**Kick-off: two-pulley belt tensioner**

Garages that replace a worn accessory belt on a common car engine need a new tensioner with it. We will supply an automatic one, with a ribbed pulley that keeps the belt tight and a smooth idler that routes its back.

**Fixed by the engine** (seen from the front, measured from the bolt)
- Flat pad, 80 mm across. One M10 x 70 flange bolt, which must enter the block by 15 to 25 mm. A 10.5 mm locating hole 24 mm to the left. No other fixing point.
- Belt: six ribs, section PK to ISO 9982, 21.4 mm wide. Its middle runs 75 mm ahead of the pad.
- Smooth pulley: 90 mm diameter, fixed 70.2 mm right and 18.2 mm below.
- Ribbed pulley: 76 mm over the rib tips, about 50 mm left and 25 mm below with a new belt. The belt wraps it by 90 degrees and pushes it upward, square to the line from the bolt.

**Targets**
- Mean belt tension 220 to 400 N with a new belt, and at least 120 N at the end of take-up.
- At least 30 mm of ribbed-pulley travel.
- Friction of 25 to 50% of the tensioning force, against firing pulses.
- Peak belt loads: 900 N on the ribbed pulley, 800 N on the idler. Pulley speed up to 10,000 rpm.
- Ribbed pulley within 0.5 degrees of square when new.
- Fitted with one 400 mm spanner and at most 160 N of hand force. No adjustment.
- If the belt breaks, nothing comes loose and the pulleys do not touch.
- -30 to 110 °C, with grit and road spray.
- At most 105 mm ahead of the pad, and 1.5 kg.

**Business**
- 100,000 a year, at a works cost below 14 euros.
- We cast, forge, machine, press, weld, mould plastics and form wire and tube. Rubber, sintered parts, heat treatment, coatings and catalogue parts come from regular suppliers.

## Design

**What the belt asks of the arm**

1. **Torque.** With 90° of wrap, the load on the ribbed pulley is 1.41 times the tension. So 220 to 400 N of tension gives 311 to 566 N. The pulley's place sets the lever: √(50² + 25²) = 56 mm. The arm therefore needs 17 to 32 N m with a new belt, and I aim for 25.
2. **Travel.** A 30 mm chord on 56 mm takes 31°. I give the arm 40°, which moves the pulley 38 mm, and put the new belt at mid-travel.
3. **Peak loads.** I size for 900 N on the ribbed pulley and 800 N on the idler.

**One bolt, two pulleys**

4. **Swinging arm round the mounting bolt.** A spring or hydraulic strut beside the arm needs a second anchor. The engine has none, so the base would have to grow a further bracket for it. A torsion spring round a hollow pivot needs no bracket, and the engine's bolt passes through it.
5. **Spring housing behind the pulleys.** Ahead of them it would start at 75 + 14 = 89 mm. The remaining 16 mm cannot hold a coil 34 mm tall. Behind them, the arm's deck ends at 57 mm, 4 mm short of the pulley.
6. **Idler on an outrigger of the base.** On the arm it would swing by 2 × 72.5 × sin 20° = 50 mm, but the route wants it fixed.
7. **Two aluminium A380 die castings**, base and arm, with walls of about 3.5 mm. They weigh nearly half a kilogram together. In iron they would add some 0.7 to 0.8 kg and break the mass limit.

**A spring that is never slack**

8. **Preload.** A spring that is slack at the free end and gives 25 N m at mid-travel reaches 50 N m at full lift. With 37% friction and a spanner pointing back over the pivot, that takes 50 × 1.37 / 0.344 = 199 N. So I wind a softer spring 25° at assembly. At 0.56 N m per degree it gives 14, 25 and 36.5 N m.
9. **Wire.** Spring steel, 7 mm thick, 3.6 turns on a 33 mm mean radius. Bending stress at full lift is 32 × 36,500 / (π × 7³) = 1,080 MPa, against a wire strength of 1,700. A 6 mm wire would see 1,720.
10. **Stops.** A finger behind the arm runs between two blocks on the base. It keeps the spring wound when there is no belt.

**Friction that follows the spring**

11. **Damper shoe.** A brake with its own fixed force, set to 37% at mid-travel, would take 66% of the torque at the free stop and 25% at full lift. I use the main spring's reaction instead. At mid-travel its rear hook pulls the coil sideways with 25 N m / 17.9 mm = 1,400 N. That presses a nylon (PA6) shoe on a skirt of the arm, so friction grows with torque.
12. **Balance.** The shoe pushes 12 mm ahead of the pad, the belt 75 mm ahead, both in nearly the same direction. Their resultant at mid-travel lies at (1,400 × 12 + 450 × 75) / 1,850 = 27 mm. The bushing's bearing length in the hub has its middle at 28, so the overhung pulley hardly tilts the arm.

**Keeping the pulley square and the grit out**

13. **Bushing.** PA6, greased, with 29 mm inside the hub. Its play of 0.12 mm allows 0.24° of tilt.
14. **End play.** The coil is wound for twist only. A bought wave spring pushes the arm forward with 100 N against a PA6 thrust washer and a steel front plate.
15. **Pivot.** C10C steel, pressed into the base. Its front end is staked over the plate, so the arm cannot come off. That end stands 49.5 mm ahead of the pad, which leaves 20.5 mm of the bolt for the block.
16. **Seal.** An NBR lip ring closes the seam between base and arm.

**Pulleys at the cost aim**

17. **Moulded round their bearings.** PA6-GF30 needs no bored seat and no pressing step, unlike a metal pulley. At 10,000 rpm the smooth rim runs at 47 m/s, which gives a hoop stress of about 1,360 × 47² = 3 MPa.
18. **One bearing type.** Both pulleys run on a sealed 6203. Each bearing sits on a boss that ends 0.5 mm short of the inner ring's front, so the bolt clamps the ring. A steel shield keeps stones off the seals.

**Making**

- Base and arm: die cast with draft, then machined where they fit other pieces. The arm's hub and pulley boss are cut in one set-up, so that they are parallel.
- Pivot: cold formed, pierced, knurled and zinc plated.
- Spring: coiled and phosphated.
- Front plate and shields: stamped from strip, tumbled and coated.
- Shoe, bushing and washer: injection moulded, with gates off the sliding faces.
- Seal: compression moulded.
- Pulleys: injection moulded. Slides form the belt faces, so these need no draft.
- Bought: bearings, wave spring, M10 x 25 flange bolts with a locking patch.

**Assembly**

1. Press the pivot into the base and the seal into its groove.
2. Lay spring and shoe in the open cup, unwound and in sight.
3. Put wave spring and bushing into the arm from behind. Lower the arm to 6 mm short of home, turned past its free stop to where the unwound leg lies.
4. Wind the arm past the stop and push it home. Swing it once to full lift.
5. Add thrust washer and front plate, then stake the pivot.
6. Fit pulleys, shields and bolts.

**Check against the brief**

| Target | Verdict |
|---|---|
| Engine pad, bolt, locating hole | Met: 73 mm foot; 20.5 mm of bolt in the block; 10 mm pin |
| Belt section, plane, pulley places and diameters | Met: six PK grooves, middle at 75 mm; 90 mm pulley 70.2 right, 18.2 below; 76 mm pulley 49.9 left, 25.4 below at mid-travel |
| Tension 220 to 400 N, then at least 120 | Met: 316 and 177 N; about 9% less if the spring's legs flex fully |
| 30 mm travel | Met: 38 mm |
| Friction 25 to 50% | To be tested: about 37%, with an assumed coefficient of 0.15 |
| 900 and 800 N | To be tested: 13 MPa in the arm's boss and 15 in the idler's, from the belt alone; the bolt's clamp on the 17 mm seats (148 mm²), which the spanner can raise with 58 N m, must be added before release; pulleys and outrigger need a load test |
| 10,000 rpm | To be tested, for the bearing seals |
| 0.5° | To be tested: 0.24° from play, plus flex |
| 160 N by hand | To be tested: 110 N with the spanner pointing outward, 145 N pointing back over the pivot |
| Broken belt | Pulleys met: 24 mm apart at the nearest. Arm's stop not shown: finger and block must be sized for a blow of 19.5 N m × 0.35 rad = 6.8 J from mid-travel |
| -30 to 110 °C, grit, spray | To be tested |
| 105 mm | Met: 94 mm, to the bolt heads |
| 1.5 kg | Met: 1.28 kg |
| 14 euros | Not costed; served by moulded pulleys, one bearing type and damping from the main spring |

**Trade-offs I accept, and points still open**

- Bushing wear ends the unit's life.
- The load opens the spring's rear hook, to an estimated 1,040 MPa at full lift. Open: its fatigue life under firing pulses.
- The coil's turns lie only 27 / 3.71 − 7 = 0.28 mm apart at full lift. Open: a tolerance sum, as they may touch.
- The pivot's neck carries about 310 MPa under 25 kN of bolt clamp (25,000 / 81 mm²). Open: soft C10C yields below that, so the neck needs more section or proof of its cold-worked strength.
- The seal stops spray, not immersion.
- The arm's casting gate needs a milling set-up of its own.

design.py (build123d, millimetres) builds the pieces and their assembly, and ends with product, the parts list, where each made piece names the folder of its shop programs. Its other words: bodies: what moves as one, the first standing still; joins: how the copies of a body hold; joints: a tree, each at 0 in the pose drawn; flexible: thin and springy; stops: copies that meet at the end of a range; springs: their two ends; order: each copy with the way it comes from, and how far; show: about six seconds of the product at work; stands: false if it is held, hung or bolted down; mounted: what a wall, door or bench holds; set: formed after fitting; part_of: the larger machine; yearly: how many are made in a year; spec: the ratings, loads, sizes and flows of such a product.

FILE: design.py
"""Two-pulley serpentine belt tensioner. In each piece but the dust shield, z runs forward from the engine, parallel to the pivot."""
from math import cos, degrees, pi, radians, sin, tan

from build123d import *


# Layout; angles are anticlockwise, seen from the front, with the arm on its free-arm stop
ARM_LENGTH, ARM_ANGLE = 56, 227
IDLER_REACH, IDLER_ANGLE = 72.5, -14.5
BELT_Z = 75
TRAVEL = 40  # clockwise to the load stop
DRAFT, CORE_DRAFT, WALL, ROOT_R = 1.5, 2, 3.5, 0.8  # of the die castings

# Bearing 6203, and its boss on both castings; the inner ring stands still, so its seat is a slip fit
BEARING_BORE, BEARING_D, BEARING_W, INNER_RING_D = 17, 40, 12, 24.4
SEAT_D, BOSS_D, BOSS_CORE_D = BEARING_BORE - 0.03, 24, 15
THREAD_D, THREAD_PITCH, THREAD_LENGTH = 10, 1.5, 18  # M10
SHOULDER_Z = BELT_Z - BEARING_W / 2
BOSS_TOP = SHOULDER_Z + BEARING_W - 0.5  # short of the ring, so that the bolt clamps it

# Base
CUP_R, CUP_TOP, BASE_PARTING = 42.2, 39.5, 12
BAND_R, BAND_H, BAND_FROM, BAND_TO = 43.8, 3, 77, 196
OUTRIGGER_TOP, OUTRIGGER_R, OUTRIGGER_FROM, OUTRIGGER_TO = 50, 43, -48, 11.5
COLLAR_R, COLLAR_FROM, COLLAR_TO = 45.3, -70, 20  # thickens the cup where the outrigger joins it
CUP_BORE_R, FLOOR_Z, LEDGE_R, LEDGE_Z = 38.7, 4, 31.8, 6  # the spring stands on the ledge
GLAND_R, GLAND_W, GLAND_H = 40.45, 1.5, 2  # the seal's groove
SOCKET_D, SOCKET_R, SOCKET_TOP = 15, 16.5, 10  # the pivot's seat
WELL_R, WELL_W, WELL_H = 13.3, 2.2, 5  # cores the socket out and holds grease
PAD_R, RIM_PAD_R, REAR_R, RELIEF = 17, 31, 36.5, 0.3  # mounting face
PIN_D, PIN_LENGTH, PIN_AT = 10, 6, (-24, 0)  # locating pin
END_R = 14.5  # round end of outrigger and arm

# Arm; its angles count from the line to its pulley
ARM_R, RIM_Z, ARM_PARTING, FLANGE_Z, DECK_Z = 42.2, 42, 44.5, 48.5, 57
RING_R, RECESS_R, SHOULDER_R, SHOULDER_GAP, HEEL_ANGLE = 34, 31.8, 46, 0.4, -61
RAMP_FROM, RAMP_TO, POCKET_FROM = 2, 21, 25
LUG_R, LUG_FROM, LUG_TO, LUG_H = 47.5, 204, 212.5, 1.5
ROOF_Z, RECESS_Z, POCKET_Z = 40, 43, ARM_PARTING + WALL
HUB_R, RIB_T, RIBS, KNEE_R = 17, 4, 5, 53.5
SKIRT_R, SKIRT_T, SKIRT_Z, SKIRT_FROM, SKIRT_ARC = 27, 4.5, LEDGE_Z + 0.7, 5, 150

# Stops: a finger behind the arm runs between two blocks on the cup and meets each with a flat face
FINGER_FROM, FINGER_ARC, FINGER_R, STOP_H, STOP_W = 35, 19, 50.5, 5.5, 9.5
LOAD_STOP_R, STOP_TOP = 48.5, ARM_PARTING - 0.5
LIFT_Z = STOP_H + 0.5  # held so far out to be wound, the arm clears the free-arm stop and the outrigger

# Pivot, front plate, and the pieces that slide and seal
PIVOT_BORE, MOUTH_D, MOUTH_DEPTH = 10.5, 12, 18  # passes the engine's M10 flange bolt
LOBES, LOBE_ANGLE, STAKE_R, STAKE_H, FLUTE_R, FLUTE_DEPTH = 6, 15, 9.3, 2.5, 3, 1
PLATE_D, SEAL_R = 61.5, 41.9
JOURNAL_D, JOURNAL_TAPER, NECK_R, NECK_AF = 24, 0.6, 8.4, 15
STUB_D, STUB_Z = SOCKET_D + 0.08, 0.5  # over the knurl, which is drawn plain
BUSH_D, BUSH_PLAY, BUSH_FLANGE_T, BUSH_TOP, EAR_R = 27, 0.12, 1.5, RECESS_Z - 0.5, 20.5
WAVE_BORE, WAVE_D, WAVE_T, WAVES, WAVE_H, WAVE_FREE = 27.5, 33, 0.5, 3, 2, 3.6  # 100 N as fitted
WASHER_T, PEG_D, PEG_H, PEG_R = 1.5, 3, 1.5, 20.5
PLATE_T, PLATE_HOLE_AF = 2.5, NECK_AF + 0.15
SEAL_T, SEAL_GRIP, SEAL_SQUEEZE = 0.9, 0.15, 0.7
WAVE_Z = SOCKET_TOP + BUSH_FLANGE_T
HUB_Z = WAVE_Z + WAVE_H
PLATE_Z = RECESS_Z + WASHER_T
PIVOT_TOP = PLATE_Z + PLATE_T + STAKE_H
PEG_ANGLE = SKIRT_FROM + SKIRT_ARC / 2
EAR_ANGLE, EAR_ARC = PEG_ANGLE + (SKIRT_ARC - 10) / (RIBS - 1) / 2, 23

# Spring: a left-hand coil of 0.56 N m a degree; 14 N m on the free-arm stop, 25 at mid-travel and 36.5 (1,080 MPa) on the load stop
WIRE_D, COIL_R, COILS, PRELOAD = 7, 33, 3.6, 25
HOOK_R, HOOK_BEND, REAR_LEG, FRONT_LEG, REAR_HOOK = 14, 70, 14, 35, 45
FRONT_HOOK = REAR_HOOK - 360 * COILS - ARM_ANGLE
SPRING_Z = LEDGE_Z + WIRE_D / 2
PITCH = (ROOF_Z - LEDGE_Z - WIRE_D) / COILS
POST_W, POST_H, PRONG_W, COIL_ROOM = 18, WIRE_D - 0.5, 10, 1.3  # the front leg's post; the coil closes by 1 on the load stop

# Damper: the rear hook pulls the coil onto the shoe, whose push on the arm offsets the belt's tilt of it
SHOE_W, SHOE_R, FOOT_R, KEY_W = 40, 31.2, 19.5, 4
KEY_PLAY, KERB_PLAY, KERB_ARC, SHOE_LEAD = 0.3, 0.6, 60, 1  # room for the shoe to swell (a side) and to wear
BEARS_AT = 180 - HOOK_BEND  # the coil bears inward this many degrees from the rear hook
BEARS_Z = SPRING_Z + PITCH * BEARS_AT / 360
SHOE_ANGLE, SHOE_TOP = REAR_HOOK - BEARS_AT, 2 * BEARS_Z - SKIRT_Z  # the wire presses on the middle of the rubbing face

# Pulleys; a rib is (height at the hub, height at the rim, thickness at the web)
PULLEY_W, WEB_T, LIP_R = 28, 2.6, 18.9
SMOOTH_R, SMOOTH_RIM_R, SMOOTH_HUB_R, SMOOTH_HUB_W = 45, 41.9, 22.6, 17
SMOOTH_RIBS, SMOOTH_RIB, PIPS, PIP, PIP_LENGTH = 21, (7.3, 13, 1.5), 3, (11, 11, 1.9), 2.6
FLANGE_R, GROOVED_RIM_R, GROOVED_HUB_R, GROOVED_HUB_W = 41.5, 32, 23.3, 16.4
GROOVED_RIBS, GROOVED_RIB = 12, (6.8, 11, 1.9)
GROOVES, GROOVE_PITCH, GROOVE_ANGLE, TIP_R, TIP_ROUND, ROOT_ROUND = 6, 3.56, 40, 38, 0.48, 0.42  # ISO 9982, section PK
EDGE_ROUND, MARK_D, MARK_H = 0.7, 4, 0.2
GATES, GATE_R, GATE_D = 3, 26, 3  # posts on the rear ribs, which the melt enters by

# Dust shield and bolt
SHIELD_D, HEAD_AF, HEAD_H, BOLT_FLANGE_D = 36, 15, 12, 22.3  # flats and flange as DIN 6921, with a taller head for the belt spanner
SHIELD_T, SHIELD_HOLE, DISH_D, DISH_H, BOLT_LENGTH = 1.2, 10.5, 22.8, 0.8, 25
BOLT_Z = SHOULDER_Z + BEARING_W + SHIELD_T


def polar(r, angle):
    return Vector(r * cos(radians(angle)), r * sin(radians(angle)))


def lean(height, angle=DRAFT):
    return height * tan(radians(angle))


def journal_r(z):
    return JOURNAL_D / 2 - lean(z - SOCKET_TOP, JOURNAL_TAPER)


def skirt_r(z):
    return SKIRT_R - lean(ROOF_Z - z, 1)


IDLER_AT = polar(IDLER_REACH, IDLER_ANGLE)
REAR_TIP, FRONT_TIP = (polar(COIL_R - HOOK_R, 0) + polar(HOOK_R, side * HOOK_BEND) + polar(leg, side * (HOOK_BEND + 90))
                       for side, leg in ((1, REAR_LEG), (-1, FRONT_LEG)))


def section(points, rounds=()):
    """A half section through (r, z) points; rounds pairs a radius with the numbers of its corners."""
    with BuildSketch() as sketch:
        with BuildLine():
            Polyline(points, close=True)
        make_face()
        for radius, corners in rounds:
            fillet(nearest(sketch, [points[k] for k in corners]), radius)
    return Plane.XZ * sketch.sketch


def nearest(builder, points):
    return [builder.vertices().sort_by_distance(p)[0] for p in points]


def level(builder, z):
    """The edges that lie at this height."""
    return builder.edges().filter_by(lambda e: all(abs((e @ t).Z - z) < 0.01 for t in (0, 0.5, 1)))


def tangent(point, centre, radius, side):
    """Where a line from the point touches the circle; side is 1 for anticlockwise of it, seen from the centre."""
    way = point - centre
    along = radius / way.length
    return centre + (way * along + Vector(-way.Y, way.X) * side * (1 - along**2) ** 0.5) * along


def nose(right, left, centre, radius):
    """Edges from the right point round a circle to the left one."""
    a, b = tangent(right, centre, radius, 1), tangent(left, centre, radius, -1)
    with BuildLine() as line:
        Line(right, a)
        ThreePointArc(a, centre + centre.normalized() * radius, b)
        Line(b, left)
    return line.edges()


def boss(foot):
    """Bearing boss: a column, a shoulder for the inner ring and a chamfered seat."""
    r, seat = BOSS_D / 2, SEAT_D / 2
    with BuildPart() as part:
        revolve(section([(0, foot), (r + 1.3, foot), (r + lean(SHOULDER_Z - foot), foot + 1), (r, SHOULDER_Z), (seat, SHOULDER_Z),
                         (seat, BOSS_TOP - 0.5), (seat - 0.5, BOSS_TOP), (0, BOSS_TOP)]))
    return part.part


def boss_hole(start):
    """The boss's thread, and the cored hole behind it."""
    r, core, end = THREAD_D / 2, BOSS_CORE_D / 2, BOSS_TOP - THREAD_LENGTH
    with BuildPart() as part:
        revolve(section([(0, start), (core + lean(end - start, CORE_DRAFT), start), (core, end - 1), (r, end),
                         (r, BOSS_TOP - 0.4), (r + 0.4, BOSS_TOP), (0, BOSS_TOP)]))
    return part.part


def sector(inner, outer, start, arc):
    """A piece of a ring, anticlockwise from the start angle."""
    with BuildSketch() as sketch:
        Circle(outer)
        Circle(inner, mode=Mode.SUBTRACT)
        Polygon((0, 0), *(polar(2 * outer, start + arc * k / 2) for k in range(3)), align=None, mode=Mode.INTERSECT)
    return sketch.sketch


def hook_seat(thickness, height, wire_at, clear_r=SOCKET_D):
    """The rib inside a hook of the spring, which bends anticlockwise from the x axis."""
    centre, inside = polar(COIL_R - HOOK_R, -HOOK_BEND), HOOK_R - WIRE_D / 2 + lean(wire_at, 1)
    with BuildPart() as part:
        with BuildSketch(Plane.XY.rotated((0, 0, HOOK_BEND))) as plan:
            SlotCenterToCenter(-2 * centre.Y, 2 * inside, rotation=90)
            split(bisect_by=Plane.YZ.offset(inside - thickness))
            split(bisect_by=Plane.XZ, keep=Keep.TOP)
            with Locations((-centre.X, 0)):
                Circle(SKIRT_R - 0.5, mode=Mode.INTERSECT)
                Circle(clear_r, mode=Mode.SUBTRACT)
            fillet(plan.vertices().filter_by(lambda v: abs(v.Y - centre.Y) > 0.1), 0.8)
        extrude(amount=height, taper=1)
    return Pos(polar(centre.X, HOOK_BEND)) * part.part


def stop_block(angle, side, radius):
    """Its face lies at this angle; side is 1 for a block that stands anticlockwise of it."""
    with BuildPart() as part:
        with BuildSketch(Plane.XY.offset(BASE_PARTING).rotated((0, 0, angle))):
            with Locations((radius - 5, side * (STOP_W / 2 - lean(ARM_PARTING - BASE_PARTING, 1)))):
                RectangleRounded(11, STOP_W, 1)
        extrude(amount=STOP_TOP - BASE_PARTING, taper=1)
    return part.part


def shoe_keys():
    """One at each end of the shoe's foot, with a lead-in. The kerb inside the foot keeps the shoe upright while the arm is held out."""
    with BuildPart() as part:
        with BuildSketch():
            add(sector(SOCKET_R - 1, FOOT_R - KERB_PLAY, -KERB_ARC / 2, KERB_ARC))
            with Locations((FOOT_R - 2, 0)), GridLocations(0, SHOE_W + KEY_W + 2 * KEY_PLAY, 1, 2):
                RectangleRounded(17, KEY_W, ROOT_R)
        extrude(amount=LEDGE_Z - FLOOR_Z, taper=1)
        chamfer(level(part, LEDGE_Z - FLOOR_Z), 0.4)
    return part.part


def groove(r, width, depth, top):
    """A cast ring groove with this width at its mouth."""
    mouth, floor = width / 2, width / 2 - lean(depth, 3)
    with BuildPart() as part:
        revolve(section([(r - mouth, top), (r - floor, top - depth), (r + floor, top - depth), (r + mouth, top)], [(0.5, [1, 2])]))
    return part.part


def make_base():
    slope, load_stop = lean(CUP_TOP - BASE_PARTING, 1), ARM_ANGLE + FINGER_FROM - TRAVEL
    with BuildPart() as base:
        # Outrigger for the idler
        with BuildSketch(Plane.XY.offset(BASE_PARTING)) as plan:
            right, left = polar(SHOULDER_R + 0.5, OUTRIGGER_FROM), polar(SHOULDER_R - 1, OUTRIGGER_TO)
            with BuildLine():
                add(nose(right, left, IDLER_AT, END_R))
                Polyline(left, left * 0.7, right * 0.7, right)
            make_face()
            fillet(nearest(plan, (right, left)), 1)
            offset(amount=lean(ARM_PARTING - BASE_PARTING, 1), kind=Kind.INTERSECTION)
        extrude(amount=OUTRIGGER_TOP - BASE_PARTING, taper=1)
        add(stop_block(load_stop, -1, LOAD_STOP_R))
        add(stop_block(load_stop + TRAVEL + FINGER_ARC, 1, FINGER_R))
        # Collar that blends the outrigger's flanks into the cup
        with BuildSketch(Plane.XY.offset(BASE_PARTING)) as collar:
            add(plan.sketch_local)
            right, left = polar(COLLAR_R + slope, COLLAR_FROM), polar(COLLAR_R + slope, COLLAR_TO)
            with BuildLine():
                RadiusArc(right, left, -right.length)
                Polyline(left, tangent(left, Vector(), CUP_R, 1), (0, 0), right)
            make_face()
            fillet(nearest(collar, [left]), 12)
            fillet(nearest(collar, [polar(left.length, OUTRIGGER_TO)]), 5)
            Circle(COLLAR_R + 6, mode=Mode.INTERSECT)
        extrude(amount=STOP_TOP - BASE_PARTING, dir=(0, 0, 1), taper=1)
        with BuildSketch(Plane.YZ):
            edge = polar(COLLAR_R, OUTRIGGER_TO + 1).Y
            Polygon((edge, STOP_TOP), (left.Y, CUP_TOP), (COLLAR_R, CUP_TOP), (COLLAR_R, STOP_TOP), align=None)
        extrude(amount=2 * COLLAR_R, mode=Mode.SUBTRACT)
        revolve(section([(0, 0), (CUP_R - 1, 0), (CUP_R - 1, CUP_TOP), (OUTRIGGER_R, CUP_TOP), (OUTRIGGER_R + 0.4, OUTRIGGER_TOP), (0, OUTRIGGER_TOP)],
                        [(1, [3])]), mode=Mode.SUBTRACT)
        fillet(level(base, OUTRIGGER_TOP), 0.6)
        # Spring cup with the pivot's socket, and the raised band that the gate is trimmed from
        socket = SOCKET_D / 2
        revolve(section([(socket, 0), (PAD_R, 0), (PAD_R + RELIEF, RELIEF), (RIM_PAD_R - RELIEF, RELIEF), (RIM_PAD_R, 0), (REAR_R, 0),
                         (CUP_R + slope, BASE_PARTING), (CUP_R, CUP_TOP), (CUP_BORE_R, CUP_TOP), (CUP_BORE_R - lean(CUP_TOP - LEDGE_Z), LEDGE_Z),
                         (LEDGE_R + 0.3, LEDGE_Z), (LEDGE_R, FLOOR_Z), (SOCKET_R + 0.3, FLOOR_Z), (SOCKET_R, SOCKET_TOP),
                         (socket + 0.5, SOCKET_TOP), (socket, SOCKET_TOP - 0.5)], [(4, [9]), (0.5, [11]), (1.5, [12])]))
        band = section([(CUP_R, BASE_PARTING), (BAND_R, BASE_PARTING), (BAND_R - 0.1, BASE_PARTING + BAND_H), (CUP_R, BASE_PARTING + 3 * BAND_H)])
        revolve(Rot(0, 0, BAND_FROM) * band, revolution_arc=BAND_TO - BAND_FROM)
        # The outrigger is cored out from the rear
        with BuildSketch(Plane.XY.offset(BASE_PARTING)) as pocket:
            right, left = polar(COLLAR_R - 1, OUTRIGGER_FROM + 3), polar(COLLAR_R - 1, OUTRIGGER_TO - 5)
            with BuildLine():
                add(nose(right, left, IDLER_AT, END_R + 1 - WALL))
                RadiusArc(left, right, right.length)
            make_face()
            fillet(nearest(pocket, (right, left)), 3)
        extrude(amount=OUTRIGGER_TOP - WALL - BASE_PARTING, taper=DRAFT, mode=Mode.SUBTRACT)
        fillet(level(base, OUTRIGGER_TOP - WALL), ROOT_R)
        with Locations(IDLER_AT):
            add(boss(OUTRIGGER_TOP))
            add(boss_hole(OUTRIGGER_TOP - WALL), mode=Mode.SUBTRACT)
        # Seat of the rear hook; the skirt passes over it while the arm is held out
        with Locations(Location((0, 0, FLOOR_Z), REAR_HOOK)):
            add(hook_seat(8, SOCKET_TOP - FLOOR_Z, SPRING_Z - FLOOR_Z))
            add(hook_seat(6.5, SPRING_Z + 2.5 - FLOOR_Z, SPRING_Z - FLOOR_Z, HUB_R + 0.3))
        add(Location((0, 0, FLOOR_Z), SHOE_ANGLE) * shoe_keys())
        # Room for the gate's scar under the shoe's heel
        with BuildSketch(Plane.XY.offset(FLOOR_Z - 0.7)):
            with Locations(polar(SHOE_R - 1, SHOE_ANGLE)):
                Circle(3)
        extrude(amount=LEDGE_Z, taper=-3, mode=Mode.SUBTRACT)
        # Grooves for the seal and round the pivot's seat
        for r, width, height, top in ((GLAND_R, GLAND_W, GLAND_H, CUP_TOP), (WELL_R, WELL_W, WELL_H, SOCKET_TOP)):
            add(groove(r, width, height, top), mode=Mode.SUBTRACT)
        # Locating pin
        with BuildSketch(Plane.XY.offset(RELIEF)):
            with Locations(PIN_AT):
                Circle(PIN_D / 2)
        extrude(amount=-PIN_LENGTH - RELIEF, taper=CORE_DRAFT)
        chamfer(level(base, -PIN_LENGTH), 0.8)
    return base.part


def behind_ramp(drop, end):
    """All that lies behind the arm's front, which climbs from the flange to the deck, as far as x = end."""
    with BuildPart() as part:
        with BuildSketch(Plane.XZ) as side:
            Polygon((-60, 0), (end + 1.5, 0), (end, DECK_Z - drop), (min(RAMP_TO, end - 1), DECK_Z - drop),
                    (RAMP_FROM, FLANGE_Z - drop), (-60, FLANGE_Z - drop), align=None)
            fillet(side.vertices().filter_by(lambda v: v.X in (RAMP_FROM, RAMP_TO)), 10)
        extrude(amount=60, both=True)
    return part.part


def lug_buttress():
    """The lug stands a little proud of the flange, and runs out into it along its back."""
    tip, back = polar(LUG_R - 0.7, LUG_FROM + 0.8), polar(LUG_R - 0.7, LUG_TO - 0.3)
    with BuildPart() as part:
        with BuildSketch(Plane.XY.offset(FLANGE_Z - 0.2)) as plan:
            Polygon(polar(RING_R - 4, LUG_FROM + 3), tip, back, tangent(back, Vector(), ARM_R - 0.7, 1), polar(RING_R - 4, LUG_TO + 25), align=None)
            fillet(nearest(plan, (tip, back)), 1.5)
        extrude(amount=LUG_H + 0.2, taper=30)
        split(bisect_by=Plane(tip + (0, 0, FLANGE_Z + LUG_H), z_dir=polar(LUG_H, LUG_TO + 100) + (0, 0, 22)), keep=Keep.BOTTOM)
    return part.part


def rim_groove():
    """Lightens the arm's rim from behind."""
    with BuildPart() as part:
        revolve(section([(RING_R + 0.7, RIM_Z), (CUP_BORE_R, RIM_Z), (CUP_BORE_R - 0.5, DECK_Z), (RING_R + 1.2, DECK_Z)]))
        add(behind_ramp(WALL, RAMP_TO - 2), mode=Mode.INTERSECT)
        walls = part.faces().filter_by(GeomType.CONE)
        fillet(walls.edges().filter_by(lambda e: (e @ 0.5).Z > RIM_Z + 0.1), ROOT_R)
    return part.part


def leg_post():
    """Stands outside the tip of the front leg. With the hook's seat it holds the leg at two points, so that the coil touches nothing there.
    Its prong reaches down inside the coil, and catches the leg while the arm is held out."""
    face = polar(COIL_R - HOOK_R, HOOK_BEND).X + HOOK_R + WIRE_D / 2 - lean(WIRE_D / 2, 1)
    inside, top, tip = COIL_R - WIRE_D / 2 - COIL_ROOM, 1 - PITCH * 0.73, -POST_H - LIFT_Z
    with BuildPart() as part:
        for width, depth in ((POST_W, POST_H), (PRONG_W, -tip)):
            with BuildSketch(Plane.XY.rotated((0, 0, -HOOK_BEND))) as plan:
                Polygon((face + 0.4, 0), (face, -7), (face, -width), (RING_R, -width), (RING_R, 0), align=None)
                Circle(RING_R, mode=Mode.INTERSECT)
                fillet(plan.vertices(), ROOT_R)
            extrude(amount=-depth, taper=1)
        chamfer(level(part, tip), 0.5)
        # Room for the next turn
        revolve(section([(inside + 0.1, top), (inside - 0.1, tip), (CUP_R, tip), (CUP_R, top)], [(WIRE_D / 2 + 1, [0])]), mode=Mode.SUBTRACT)
    return part.part

def make_arm():
    """x points from the pivot to the pulley."""
    end, bore = Vector(ARM_LENGTH, 0), BUSH_D / 2
    heel, knee, shoulder = polar(ARM_R, HEEL_ANGLE), polar(KNEE_R, 47), polar(SHOULDER_R, OUTRIGGER_FROM - SHOULDER_GAP - ARM_ANGLE)
    lug = polar(LUG_R, LUG_FROM), polar(LUG_R, LUG_TO)
    with BuildSketch() as neck:
        with BuildLine():
            add(nose(heel, knee, end, END_R))
            Polyline(knee, shoulder, (0, 0), heel)
        make_face()
        fillet(nearest(neck, [knee]), 15)
    with BuildPart() as arm:
        # Cover with its neck, lug, and the shoulder that backs up the free-arm stop
        with BuildSketch(Plane.XY.offset(ARM_PARTING)) as plan:
            add(neck.sketch)
            Circle(ARM_R)
            Polygon((0, 0), polar(ARM_R - 1, LUG_FROM - 1), *lug, tangent(lug[1], Vector(), ARM_R, 1), align=None)
            fillet(nearest(plan, lug), 1.5)
            fillet(nearest(plan, [shoulder]), 1)
            fillet(nearest(plan, [p.normalized() * ARM_R for p in (shoulder, lug[0])]), 0.5)
        extrude(amount=DECK_Z + 1 - ARM_PARTING, taper=DRAFT)
        add(behind_ramp(0, 2 * ARM_LENGTH), mode=Mode.INTERSECT)
        sides = arm.faces().filter_by(lambda f: abs(f.normal_at().Z) < 0.1)
        fillet(sides.edges().filter_by(lambda e: min(v.Z for v in e.vertices()) > FLANGE_Z - 0.1), 0.6)
        add(lug_buttress())
        # Round rim that the seal runs on, front ring, and the recess for the front plate
        revolve(section([(0, ROOF_Z), (RING_R + 0.6, ROOF_Z), (RING_R + 0.7, RIM_Z), (ARM_R - 0.1, RIM_Z), (ARM_R, ARM_PARTING), (RING_R + 2.5, FLANGE_Z - 0.3),
                         (RING_R + 0.5, FLANGE_Z + 0.1), (RING_R, DECK_Z), (0, DECK_Z)], [(1.5, [6])]))
        revolve(section([(0, RECESS_Z), (RECESS_R - 0.5, RECESS_Z), (RECESS_R, DECK_Z - 0.3), (RECESS_R + 0.3, DECK_Z), (0, DECK_Z)],
                        [(0.5, [1])]), mode=Mode.SUBTRACT)
        # Pockets in the neck, on both sides of a middle rib
        with BuildSketch(Plane.XY.offset(DECK_Z)) as pockets:
            add(neck.sketch)
            offset(amount=-WALL - lean(DECK_Z - ARM_PARTING), kind=Kind.INTERSECTION)
            split(bisect_by=Plane.YZ.offset(POCKET_FROM))
            Circle(RING_R + 0.5, mode=Mode.SUBTRACT)
            Rectangle(4 * ARM_LENGTH, RIB_T, mode=Mode.SUBTRACT)
            with Locations(end):
                Circle(END_R - 1, mode=Mode.SUBTRACT)
            fillet(pockets.vertices().filter_by(lambda v: v.X < POCKET_FROM + 0.1 or abs(v.Y) < END_R), 1.5)
        extrude(amount=POCKET_Z - DECK_Z, taper=CORE_DRAFT, mode=Mode.SUBTRACT)
        fillet(level(arm, POCKET_Z), ROOT_R)
        add(rim_groove(), mode=Mode.SUBTRACT)
        # Hub, and the ribbed skirt that the damper shoe rubs on
        with BuildSketch(Plane.XY.offset(ROOF_Z)) as plan:
            Circle(HUB_R)
            add(sector(HUB_R - 1, SKIRT_R, SKIRT_FROM, SKIRT_ARC))
            with BuildSketch(mode=Mode.PRIVATE) as cells:
                add(sector(HUB_R, SKIRT_R - SKIRT_T, SKIRT_FROM + 5, SKIRT_ARC - 10))
                with PolarLocations(PEG_R, RIBS, SKIRT_FROM + 5, SKIRT_ARC - 10, endpoint=True):
                    Rectangle(SKIRT_R - HUB_R, RIB_T, mode=Mode.SUBTRACT)
            add(cells.sketch, mode=Mode.SUBTRACT)
            fillet(plan.vertices().filter_by(lambda v: v.Y > 0.1), 1)
        extrude(amount=SKIRT_Z - ROOF_Z, taper=1)
        revolve(section([(0, 0), (HUB_R + 1, 0), (HUB_R + 0.2, HUB_Z), (0, HUB_Z)]), mode=Mode.SUBTRACT)
        fillet(level(arm, ROOF_Z).filter_by(lambda e: (e @ 0 - Vector(0, 0, ROOF_Z)).length < COIL_R), ROOT_R)
        # Seat and post of the front leg, deep enough to wind it while the arm is held out
        with Locations(Location((0, 0, ROOF_Z), FRONT_HOOK)):
            add(Rot(180, 0, 0) * hook_seat(5.5, WIRE_D + 1 + LIFT_Z, WIRE_D / 2))
            add(leg_post())
        # Finger that meets both stops
        with BuildSketch(Plane.XY.offset(ARM_PARTING)) as plan:
            add(sector(OUTRIGGER_R + 0.3, FINGER_R, FINGER_FROM, FINGER_ARC))
            fillet(plan.vertices(), 0.5)
        extrude(amount=STOP_TOP - STOP_H - ARM_PARTING, taper=1)
        # Bore, and seats for the washer's pegs
        revolve(section([(0, HUB_Z), (bore + 0.4, HUB_Z), (bore, HUB_Z + 0.4), (bore, RECESS_Z - 0.5), (bore + 0.5, RECESS_Z), (0, RECESS_Z)]), mode=Mode.SUBTRACT)
        with BuildSketch(Plane.XY.offset(RECESS_Z)):
            with PolarLocations(PEG_R, 2, PEG_ANGLE):
                Circle(PEG_D / 2 + 0.2)
        extrude(amount=-PEG_H - 0.2, taper=3, mode=Mode.SUBTRACT)
        with Locations(end):
            add(boss(DECK_Z))
            add(boss_hole(ARM_PARTING), mode=Mode.SUBTRACT)
    return arm.part


def stake_head():
    """The six lobes that the pivot's end is spread into."""
    with BuildSketch() as sketch:
        Circle(STAKE_R)
        with PolarLocations(STAKE_R - FLUTE_DEPTH + FLUTE_R, LOBES, 180 / LOBES):
            Circle(FLUTE_R, mode=Mode.SUBTRACT)
        fillet(sketch.vertices().filter_by(lambda v: abs(v.Y) > 0.1), 2)
    return sketch.sketch


def pivot_neck():
    with BuildSketch() as sketch:
        Circle(NECK_R)
        RegularPolygon(NECK_AF / 2, 6, major_radius=False, mode=Mode.INTERSECT)
    return sketch.sketch


def make_pivot(head=stake_head, height=STAKE_H):
    """A knurled stub for the base, a journal that tapers like the bushing, and a hexagon for the front plate."""
    top, step = PLATE_Z + PLATE_T + height, PIVOT_TOP - MOUTH_DEPTH
    stub, bore, mouth = STUB_D / 2, PIVOT_BORE / 2, MOUTH_D / 2
    with BuildPart() as pivot:
        revolve(section([(0, STUB_Z), (stub - 0.5, STUB_Z), (stub, STUB_Z + 1), (stub, SOCKET_TOP), (journal_r(SOCKET_TOP), SOCKET_TOP),
                         (journal_r(PLATE_Z), PLATE_Z - 0.4), (journal_r(PLATE_Z) - 0.4, PLATE_Z), (0, PLATE_Z)]))
        extrude(Pos(0, 0, PLATE_Z) * pivot_neck(), PLATE_T)
        extrude(Pos(0, 0, PLATE_Z + PLATE_T) * head(), height)
        revolve(section([(0, 0), (bore, 0), (bore, step - 0.5), (mouth, step), (mouth, top - 0.4), (mouth + 0.4, top), (0, top)]), mode=Mode.SUBTRACT)
    return pivot.part


def make_front_plate():
    with BuildPart() as plate:
        with BuildSketch() as blank:
            Circle(PLATE_D / 2)
            RegularPolygon(PLATE_HOLE_AF / 2, 6, major_radius=False, mode=Mode.SUBTRACT)  # keys it to the pivot
            fillet(blank.wires().sort_by(SortBy.LENGTH)[0].vertices(), PLATE_T / 2)
        extrude(amount=PLATE_T)
    return plate.part


def make_spring():
    """The rear hook leaves the coil on the x axis and lies on the base's ledge; the long front leg lies under the arm's roof."""
    with BuildPart() as spring:
        with BuildLine() as path:
            coil = Helix(PITCH, COILS * PITCH, COIL_R, lefthand=True)
            for end, way, bend, leg in ((coil @ 0, -(coil % 0), HOOK_BEND, REAR_LEG), (coil @ 1, coil % 1, -HOOK_BEND, FRONT_LEG)):
                hook = JernArc(end, (way.X, way.Y), HOOK_R, bend)
                Line(hook @ 1, hook @ 1 + (hook % 1) * leg)
        with BuildSketch(Plane(path.wire() @ 0, z_dir=path.wire() % 0)):
            Circle(WIRE_D / 2)
        sweep(path=path.wire())
    return spring.part


def make_wave_spring():
    """Holds the arm on its thrust washer, and turns with the arm. It is drawn as fitted."""
    # The wire former preloads only the coil's twist, so this spring gives the axial force
    rise = (WAVE_H - WAVE_T) / 2
    with BuildLine() as rims:
        for d in (WAVE_BORE, WAVE_D):
            Spline([polar(d / 2, a) + (0, 0, rise * (1 - cos(radians(WAVES * a)))) for a in range(0, 360, 10)], periodic=True)
    with BuildPart() as spring:
        extrude(Face.make_surface_from_curves(*rims.edges()), WAVE_T, dir=(0, 0, 1))
    return spring.part


def make_damper_shoe():
    """The rear coil lies in its seat and presses it on the arm's skirt. Its foot lies between two keys of the base."""
    height, foot, seat = SHOE_TOP - FLOOR_Z, LEDGE_Z - FLOOR_Z, BEARS_Z - FLOOR_Z
    with BuildPart() as shoe:
        revolve(section([(FOOT_R, 0), (SHOE_R + lean(height, 1), 0), (SHOE_R, height), (skirt_r(SHOE_TOP) + SHOE_LEAD, height),
                         (skirt_r(SHOE_TOP - SHOE_LEAD), height - SHOE_LEAD), (skirt_r(LEDGE_Z), foot), (FOOT_R + 0.1, foot)], [(0.5, [2, 5])]))
        with BuildSketch():
            with Locations((FOOT_R / 2, 0)):
                RectangleRounded(COIL_R, SHOE_W, 0.5, align=(Align.MIN, Align.CENTER))
        extrude(amount=height, taper=0.5, mode=Mode.INTERSECT)
        # The seat, and room for the next turn, both at the slope of the coil
        for turn, room in ((0, 0), (1, 0.9)):
            with Locations(Location((0, 0, seat + turn * PITCH), (-1.06 * degrees(PITCH / (2 * pi * COIL_R)), 0, 0))):
                Torus(COIL_R, WIRE_D / 2 + room, rotation=(0, 0, 180), mode=Mode.SUBTRACT)
    return shoe.part


def make_bushing():
    """Its flange rubs on the base and carries the wave spring; the ear, on x, keys it between two ribs of the arm. The grooves hold grease.
    The slit, on the unloaded side, lets it lie close in the hub and swell, so that only its wall sets the play."""
    bore, length = journal_r(SOCKET_TOP) + BUSH_PLAY / 2, BUSH_TOP - SOCKET_TOP
    with BuildPart() as bushing:
        with BuildSketch():
            Circle(BUSH_D / 2)
        extrude(amount=length)
        chamfer(level(bushing, length), 0.4)
        with BuildSketch() as plan:
            Circle(WAVE_D / 2)
            add(sector(BUSH_D / 2, EAR_R, -EAR_ARC / 2, EAR_ARC))
        extrude(amount=BUSH_FLANGE_T)
        with BuildSketch():
            Circle(bore)
            with PolarLocations(bore - 1.2, 6, 30):
                Circle(1.5)
            with Locations((-bore - 2, 0)):
                Rectangle(9, 3)
        extrude(amount=length, taper=JOURNAL_TAPER, mode=Mode.SUBTRACT)
    return bushing.part


def make_thrust_washer():
    """Two pegs turn it with the arm; its front rubs on the plate and has grease grooves."""
    with BuildPart() as washer:
        with BuildSketch():
            Circle(PLATE_D / 2 - 0.25)
            Circle(JOURNAL_D / 2, mode=Mode.SUBTRACT)
        extrude(amount=WASHER_T)
        with BuildSketch():
            with PolarLocations(PEG_R, 2):
                Circle(PEG_D / 2)
        extrude(amount=-PEG_H, taper=3)
        with BuildSketch(Plane.XY.offset(WASHER_T)):
            with PolarLocations(PEG_R + 1, 12, 15):
                SlotOverall(13, 2)
        extrude(amount=-0.3, taper=10, mode=Mode.SUBTRACT)
    return washer.part


def make_housing_seal():
    """Its foot is squeezed into the groove in the cup's rim. The lip is drawn free; the arm bends it back and rubs on it lightly."""
    inner, outer, top = GLAND_R - GLAND_W / 2 - SEAL_GRIP, GLAND_R + GLAND_W / 2 + SEAL_GRIP, RIM_Z - CUP_TOP + SEAL_SQUEEZE
    heel, foot = CUP_BORE_R + 0.4, 0.5 - GLAND_H
    with BuildPart() as seal:
        revolve(section([(inner + 0.2, foot), (outer - 0.2, foot), (outer, 0), (SEAL_R, 0), (SEAL_R, SEAL_T), (heel + 1, SEAL_T),
                         (outer + 0.1, top - 0.5), (outer - 0.6, top), (heel, SEAL_T), (heel, 0), (inner, 0)]))
    return seal.part


def pulley_hub(radius, width):
    """Section points from the web over the hub, whose lip laps the bearing's outer ring."""
    return [(radius + lean(width / 2, 1), WEB_T / 2), (radius, width / 2), (LIP_R, width / 2), (LIP_R - 0.1, BEARING_W / 2), (BEARING_D / 2, BEARING_W / 2)]


def pulley_section(side, rounds):
    """The same on both sides of the belt plane; the first point lies in it."""
    return section(side + [(r, -z) for r, z in reversed(side[1:])], [(r, {*corners, *(-k for k in corners)}) for r, corners in rounds])


def rib(inner, outer, low, high, root):
    """A drafted rib on both sides of the web, blended into the rim."""
    with BuildPart() as part:
        with BuildSketch() as plan:
            with Locations(((inner + outer) / 2, 0)):
                Rectangle(outer - inner + 2, root)
            with Locations((outer + 0.3, 0)):
                Rectangle(1, root + 2.4)
            fillet(nearest(plan, [(outer - 0.2, root / 2), (outer - 0.2, -root / 2)]), 1)
            fillet(plan.vertices().group_by(Axis.X)[0], 0.45 * root)
        extrude(amount=high + 1, taper=0.75)
        split(bisect_by=Plane((inner, 0, low), z_dir=(low - high, 0, outer - inner)), keep=Keep.BOTTOM)
        mirror(about=Plane.XY)
    return part.part


def gate_post():
    """Stands on a rear rib, near the hub."""
    with BuildPart() as part:
        revolve(section([(0, 0), (GATE_D / 2 + lean(PULLEY_W / 2, 1), 0), (GATE_D / 2, -PULLEY_W / 2), (0, -PULLEY_W / 2)]))
    return part.part


def make_smooth_pulley():
    half = PULLEY_W / 2
    side = [(SMOOTH_R, 0), (SMOOTH_R, half), (SMOOTH_RIM_R, half), (SMOOTH_RIM_R - lean(half, 1), WEB_T / 2), *pulley_hub(SMOOTH_HUB_R, SMOOTH_HUB_W)]
    spoke, pip = rib(SMOOTH_HUB_R, SMOOTH_RIM_R, *SMOOTH_RIB), rib(SMOOTH_RIM_R - PIP_LENGTH, SMOOTH_RIM_R, *PIP)
    with BuildPart() as pulley:
        revolve(pulley_section(side, [(EDGE_ROUND, [1, 3, 4, 5])]))
        with PolarLocations(0, SMOOTH_RIBS):
            add(spoke)
        with PolarLocations(0, PIPS, 180):
            add(pip)
        with PolarLocations(GATE_R, GATES):
            add(gate_post())
    return pulley.part


def make_grooved_pulley():
    half, edge, flank = PULLEY_W / 2, GROOVES * GROOVE_PITCH / 2, radians(GROOVE_ANGLE / 2)
    crest = TIP_R + TIP_ROUND * (1 / sin(flank) - 1)
    root = crest - GROOVE_PITCH / 2 / tan(flank)
    side = [*((root if k % 2 else crest, k * GROOVE_PITCH / 2) for k in range(GROOVES)),
            (TIP_R, edge - (crest - TIP_R) * tan(flank)), (TIP_R, edge + 0.4), (FLANGE_R, edge + 0.4 + lean(FLANGE_R - TIP_R, 15)), (FLANGE_R, half),
            (GROOVED_RIM_R + 1.2, half - 0.3), (GROOVED_RIM_R, half - 0.8), (GROOVED_RIM_R - lean(half, 1), WEB_T / 2), *pulley_hub(GROOVED_HUB_R, GROOVED_HUB_W)]
    spoke = rib(GROOVED_HUB_R, GROOVED_RIM_R, *GROOVED_RIB)
    with BuildPart() as pulley:
        revolve(pulley_section(side, [(TIP_ROUND, [0, 2, 4]), (ROOT_ROUND, [1, 3, 5]), (0.3, [6]), (0.5, [8, 11]), (1.2, [9]), (EDGE_ROUND, [12, 13, 14])]))
        with PolarLocations(0, GROOVED_RIBS):
            add(spoke)
        with PolarLocations(GATE_R, GATES):
            add(gate_post())
        # Round marks of the ejector pins on the front of the web
        with BuildSketch(Plane.XY.offset(WEB_T / 2)):
            with PolarLocations((GROOVED_HUB_R + GROOVED_RIM_R) / 2, GROOVED_RIBS, 180 / GROOVED_RIBS):
                Circle(MARK_D / 2)
        extrude(amount=MARK_H)
    return pulley.part


def bearing_ring(bore, outside):
    # Balls, cage, grease and both seals are left out
    with BuildPart() as ring:
        Cylinder(outside / 2, BEARING_W, align=(Align.CENTER, Align.CENTER, Align.MIN))
        Hole(bore / 2)
    return ring.part


def make_inner_ring():
    return bearing_ring(BEARING_BORE, INNER_RING_D)


def make_outer_ring():
    return bearing_ring(INNER_RING_D + 0.5, BEARING_D)


def make_dust_shield():
    """Lies face down; the dish bears on the inner ring and keeps the rim off the outer one."""
    face = [(SHIELD_HOLE / 2, DISH_H), (DISH_D / 2, DISH_H), (DISH_D / 2 + DISH_H, 0), (SHIELD_D / 2, 0)]
    with BuildPart() as shield:
        revolve(section(face + [(r, z + SHIELD_T) for r, z in reversed(face)]))
    return shield.part


def make_pulley_bolt():
    shank, flats, flange = THREAD_D / 2, HEAD_AF / 2, BOLT_FLANGE_D / 2
    with BuildPart() as bolt:
        with BuildSketch():
            RegularPolygon(flats, 6, major_radius=False)
        extrude(amount=HEAD_H)
        revolve(section([(0, 0), (flats + 1.5, 0), (flats + 1.5, HEAD_H - 1.2), (flats - 0.5, HEAD_H), (flats - 1.5, HEAD_H),
                         (flats - 2.1, HEAD_H - 0.7), (0, HEAD_H - 0.7)]), mode=Mode.INTERSECT)
        revolve(section([(0, -BOLT_LENGTH), (shank - 1, -BOLT_LENGTH), (shank, 1 - BOLT_LENGTH), (shank, 0),
                         (flange, 0), (flange, 1.6), (flats - 0.5, 3.8), (0, 3.8)], [(0.5, [5])]))
    return bolt.part


ENGINE = Location((0, 0, FLANGE_R - polar(ARM_LENGTH, ARM_ANGLE).Y), (90, 0, 0))
AXLES = ON_ARM, ON_IDLER = ENGINE * Pos(polar(ARM_LENGTH, ARM_ANGLE)), ENGINE * Pos(IDLER_AT)
SPRING = ENGINE * Location((0, 0, SPRING_Z), REAR_HOOK)

if __name__ == "__main__":
    inner, outer, shield, bolt = make_inner_ring(), make_outer_ring(), make_dust_shield(), make_pulley_bolt()
    assembly = Compound(children=[
        ENGINE * make_base(),  # Base-1
        ENGINE * Rot(0, 0, LOBE_ANGLE) * make_pivot(),  # Pivot-1
        ENGINE * Location((0, 0, FLOOR_Z), SHOE_ANGLE) * make_damper_shoe(),  # Damper shoe-1
        SPRING * make_spring(),  # Spring-1
        ENGINE * Pos(0, 0, CUP_TOP) * make_housing_seal(),  # Housing seal-1
        ENGINE * Rot(0, 0, ARM_ANGLE) * make_arm(),  # Arm-1
        ENGINE * Location((0, 0, SOCKET_TOP), ARM_ANGLE + EAR_ANGLE) * make_bushing(),  # Bushing-1
        ENGINE * Location((0, 0, WAVE_Z), ARM_ANGLE + EAR_ANGLE) * make_wave_spring(),  # Wave spring-1
        ENGINE * Location((0, 0, RECESS_Z), ARM_ANGLE + PEG_ANGLE) * make_thrust_washer(),  # Thrust washer-1
        ENGINE * Location((0, 0, PLATE_Z), LOBE_ANGLE) * make_front_plate(),  # Front plate-1
        ON_ARM * Location((0, 0, BELT_Z), 11.5) * make_grooved_pulley(),  # Grooved pulley-1
        ON_IDLER * Location((0, 0, BELT_Z), 8) * make_smooth_pulley(),  # Smooth pulley-1
        *[axle * Pos(0, 0, SHOULDER_Z) * inner for axle in AXLES],  # Inner ring
        *[axle * Pos(0, 0, SHOULDER_Z) * outer for axle in AXLES],  # Outer ring
        *[axle * Location((0, 0, BOLT_Z + DISH_H), (180, 0, 0)) * shield for axle in AXLES],  # Dust shield
        *[axle * Location((0, 0, BOLT_Z), -7) * bolt for axle in AXLES],  # Pulley bolt
    ])


def point(place, x=0, y=0, z=0):
    return list((place * Pos(x, y, z)).position)


def thread(male, x, y, z, length):
    return [{"male": male, "d": THREAD_D, "pitch": THREAD_PITCH, "from": [x, y, z], "to": [x, y, z - length]}]


def put(*copies, way=-1):
    """From the front, or with way = 1 from the rear."""
    return {"put": list(copies), "from": [0, way, 0], "travel": 60}


CLOCKWISE, LIFT, INWARD = [0, 1, 0], polar(1, ARM_ANGLE - 90), polar(-4, SHOE_ANGLE)

product = {
    "name": "Two-pulley serpentine belt tensioner",
    "yearly": 100000,
    "part_of": "car engine",
    "stands": False,
    "mounted": ["Base-1"],  # by the engine's M10 bolt, which clamps it through the pivot and is not supplied

    "pieces": {
        "Base": {"folder": "base", "material": "aluminium A380", "finish": "cast aluminium", "threads": thread(False, IDLER_AT.X, IDLER_AT.Y, BOSS_TOP, THREAD_LENGTH)},
        "Arm": {"folder": "arm", "material": "aluminium A380", "finish": "cast aluminium", "threads": thread(False, ARM_LENGTH, 0, BOSS_TOP, THREAD_LENGTH)},
        "Pivot": {"folder": "pivot", "material": "cold-heading steel C10C", "finish": "zinc steel", "set": True},
        # The wire is oil-tempered chrome-silicon steel, EN 10270-2 TDSiCr, 1,700 MPa; it is stress relieved, peened and preset
        "Spring": {"folder": "spring", "material": "spring steel", "finish": "blackened steel"},
        "Wave spring": {"bought": f"wave spring washer {WAVE_D} x {WAVE_BORE} x {WAVE_T}, {WAVES} waves, free height {WAVE_FREE}, 100 N at {WAVE_H}",
                        "material": "stainless spring steel 301", "finish": "stainless steel", "grams": 1, "flexible": True},
        "Damper shoe": {"folder": "damper_shoe", "material": "PA6", "finish": "white plastic"},
        "Bushing": {"folder": "bushing", "material": "PA6", "finish": "white plastic"},
        "Thrust washer": {"folder": "thrust_washer", "material": "PA6", "finish": "black plastic"},
        "Housing seal": {"folder": "housing_seal", "material": "rubber NBR", "finish": "#6b5836 plastic"},  # brown, for -40 to 120 C
        "Front plate": {"folder": "front_plate", "material": "steel DC01", "finish": "#0e0e0e paint"},
        "Grooved pulley": {"folder": "grooved_pulley", "material": "PA6-GF30", "finish": "#38383b plastic"},
        "Smooth pulley": {"folder": "smooth_pulley", "material": "PA6-GF30", "finish": "#38383b plastic"},
        "Dust shield": {"folder": "dust_shield", "material": "steel DC01", "finish": "zinc steel"},
        # The bearings are the sealed kind, 6203-2RS
        "Inner ring": {"bought": "BEARING 6203"},
        "Outer ring": {"bought": "BEARING 6203"},
        "Pulley bolt": {"bought": "hex flange bolt M10x25, class 9.8, yellow zinc, with locking patch", "material": "steel", "finish": "brass", "grams": 34,
                        "threads": thread(True, 0, 0, 0, BOLT_LENGTH)},
    },
    "bodies": {
        "base": ["Base-1"],
        "arm": ["Arm-1", "Bushing-1", "Wave spring-1", "Thrust washer-1", "Inner ring-1", "Dust shield-1", "Pulley bolt-1"],
        "grooved pulley": ["Grooved pulley-1", "Outer ring-1"],
        "smooth pulley": ["Smooth pulley-1", "Outer ring-2"],
    },
    "joins": [["Pivot-1", "Base-1", "press"], ["Pivot-1", "Front plate-1", "stake"],
              ["Grooved pulley-1", "Outer ring-1", "overmould"], ["Smooth pulley-1", "Outer ring-2", "overmould"]],
    "joints": [
        {"name": "swing", "type": "hinge", "on": "base", "moves": "arm", "at": point(ENGINE, z=(HUB_Z + RECESS_Z) / 2), "axis": CLOCKWISE, "range": [0, TRAVEL]},
        {"name": "tension pulley", "type": "hinge", "on": "arm", "moves": "grooved pulley", "at": point(ON_ARM, z=BELT_Z), "axis": CLOCKWISE},
        {"name": "idler", "type": "hinge", "on": "base", "moves": "smooth pulley", "at": point(ON_IDLER, z=BELT_Z), "axis": CLOCKWISE},
    ],
    "stops": [{"joint": "swing", "at": angle, "between": ["Arm-1", "Base-1"]} for angle in (0, TRAVEL)],
    "springs": [{"copy": "Spring-1", "from": ["base", point(SPRING, REAR_TIP.X, REAR_TIP.Y)],
                 "to": ["arm", point(SPRING * Rot(0, 0, -360 * COILS), FRONT_TIP.X, FRONT_TIP.Y, COILS * PITCH)]}],
    "order": [
        put("Base-1"), put("Pivot-1"), put("Housing seal-1"),
        {"group": "spring", "steps": [put("Spring-1"), {"put": ["Damper shoe-1"], "path": [[INWARD.X, 0, INWARD.Y], [0, 30, 0]]}]},
        put("@spring"),  # unloaded and in sight: the shoe goes between its keys, the rear hook onto its ledge
        {"group": "arm", "steps": [put("Arm-1"), put("Wave spring-1", way=1), put("Bushing-1", way=1)]},
        # Piloted by its bushing, the arm stops LIFT_Z short, catches the front leg, is wound past the stop and goes home
        # Held just past home, it is swung once to the load stop: the coil grows longer and lifts the leg toward the roof
        put("@arm"), put("Thrust washer-1"), put("Front plate-1"),  # the pivot is staked over the plate now
        # Each pulley is moulded round its bearing, not pushed onto it
        {"group": "tension pulley", "steps": [put("Outer ring-1", "Inner ring-1"), put("Grooved pulley-1")]}, put("@tension pulley"),
        {"group": "idler", "steps": [put("Outer ring-2", "Inner ring-2"), put("Smooth pulley-1")]}, put("@idler"),
        put("Dust shield-1", "Dust shield-2"), put("Pulley bolt-1", "Pulley bolt-2"),
    ],
    "show": [
        {"move": {"swing": TRAVEL}, "seconds": 1.2},
        {"move": {"swing": TRAVEL / 2}, "seconds": 0.8},
        *({"move": {"swing": TRAVEL / 2 + rock, "tension pulley": turn, "idler": -turn * TIP_R / SMOOTH_R}, "seconds": 1.5, "steady": True}
          for rock, turn in ((4, 540), (-4, 1080))),
        {"move": {"swing": 0}, "seconds": 1},
    ],
    "spec": {
        "grams": 1280, "use": "vehicle", "celsius": [-30, 110],
        # The belt's loads: on the arm at the end of its travel, and on the idler. The arm is lifted with a spanner on its pulley bolt
        "loads": [{"on": "Grooved pulley-1", "newtons": 900, "way": [LIFT.X, 0, LIFT.Y], "at": point(ON_ARM, z=BELT_Z)},
                  {"on": "Smooth pulley-1", "newtons": 800, "way": [0, 0, -1], "at": point(ON_IDLER, z=BELT_Z)}],
    },
}
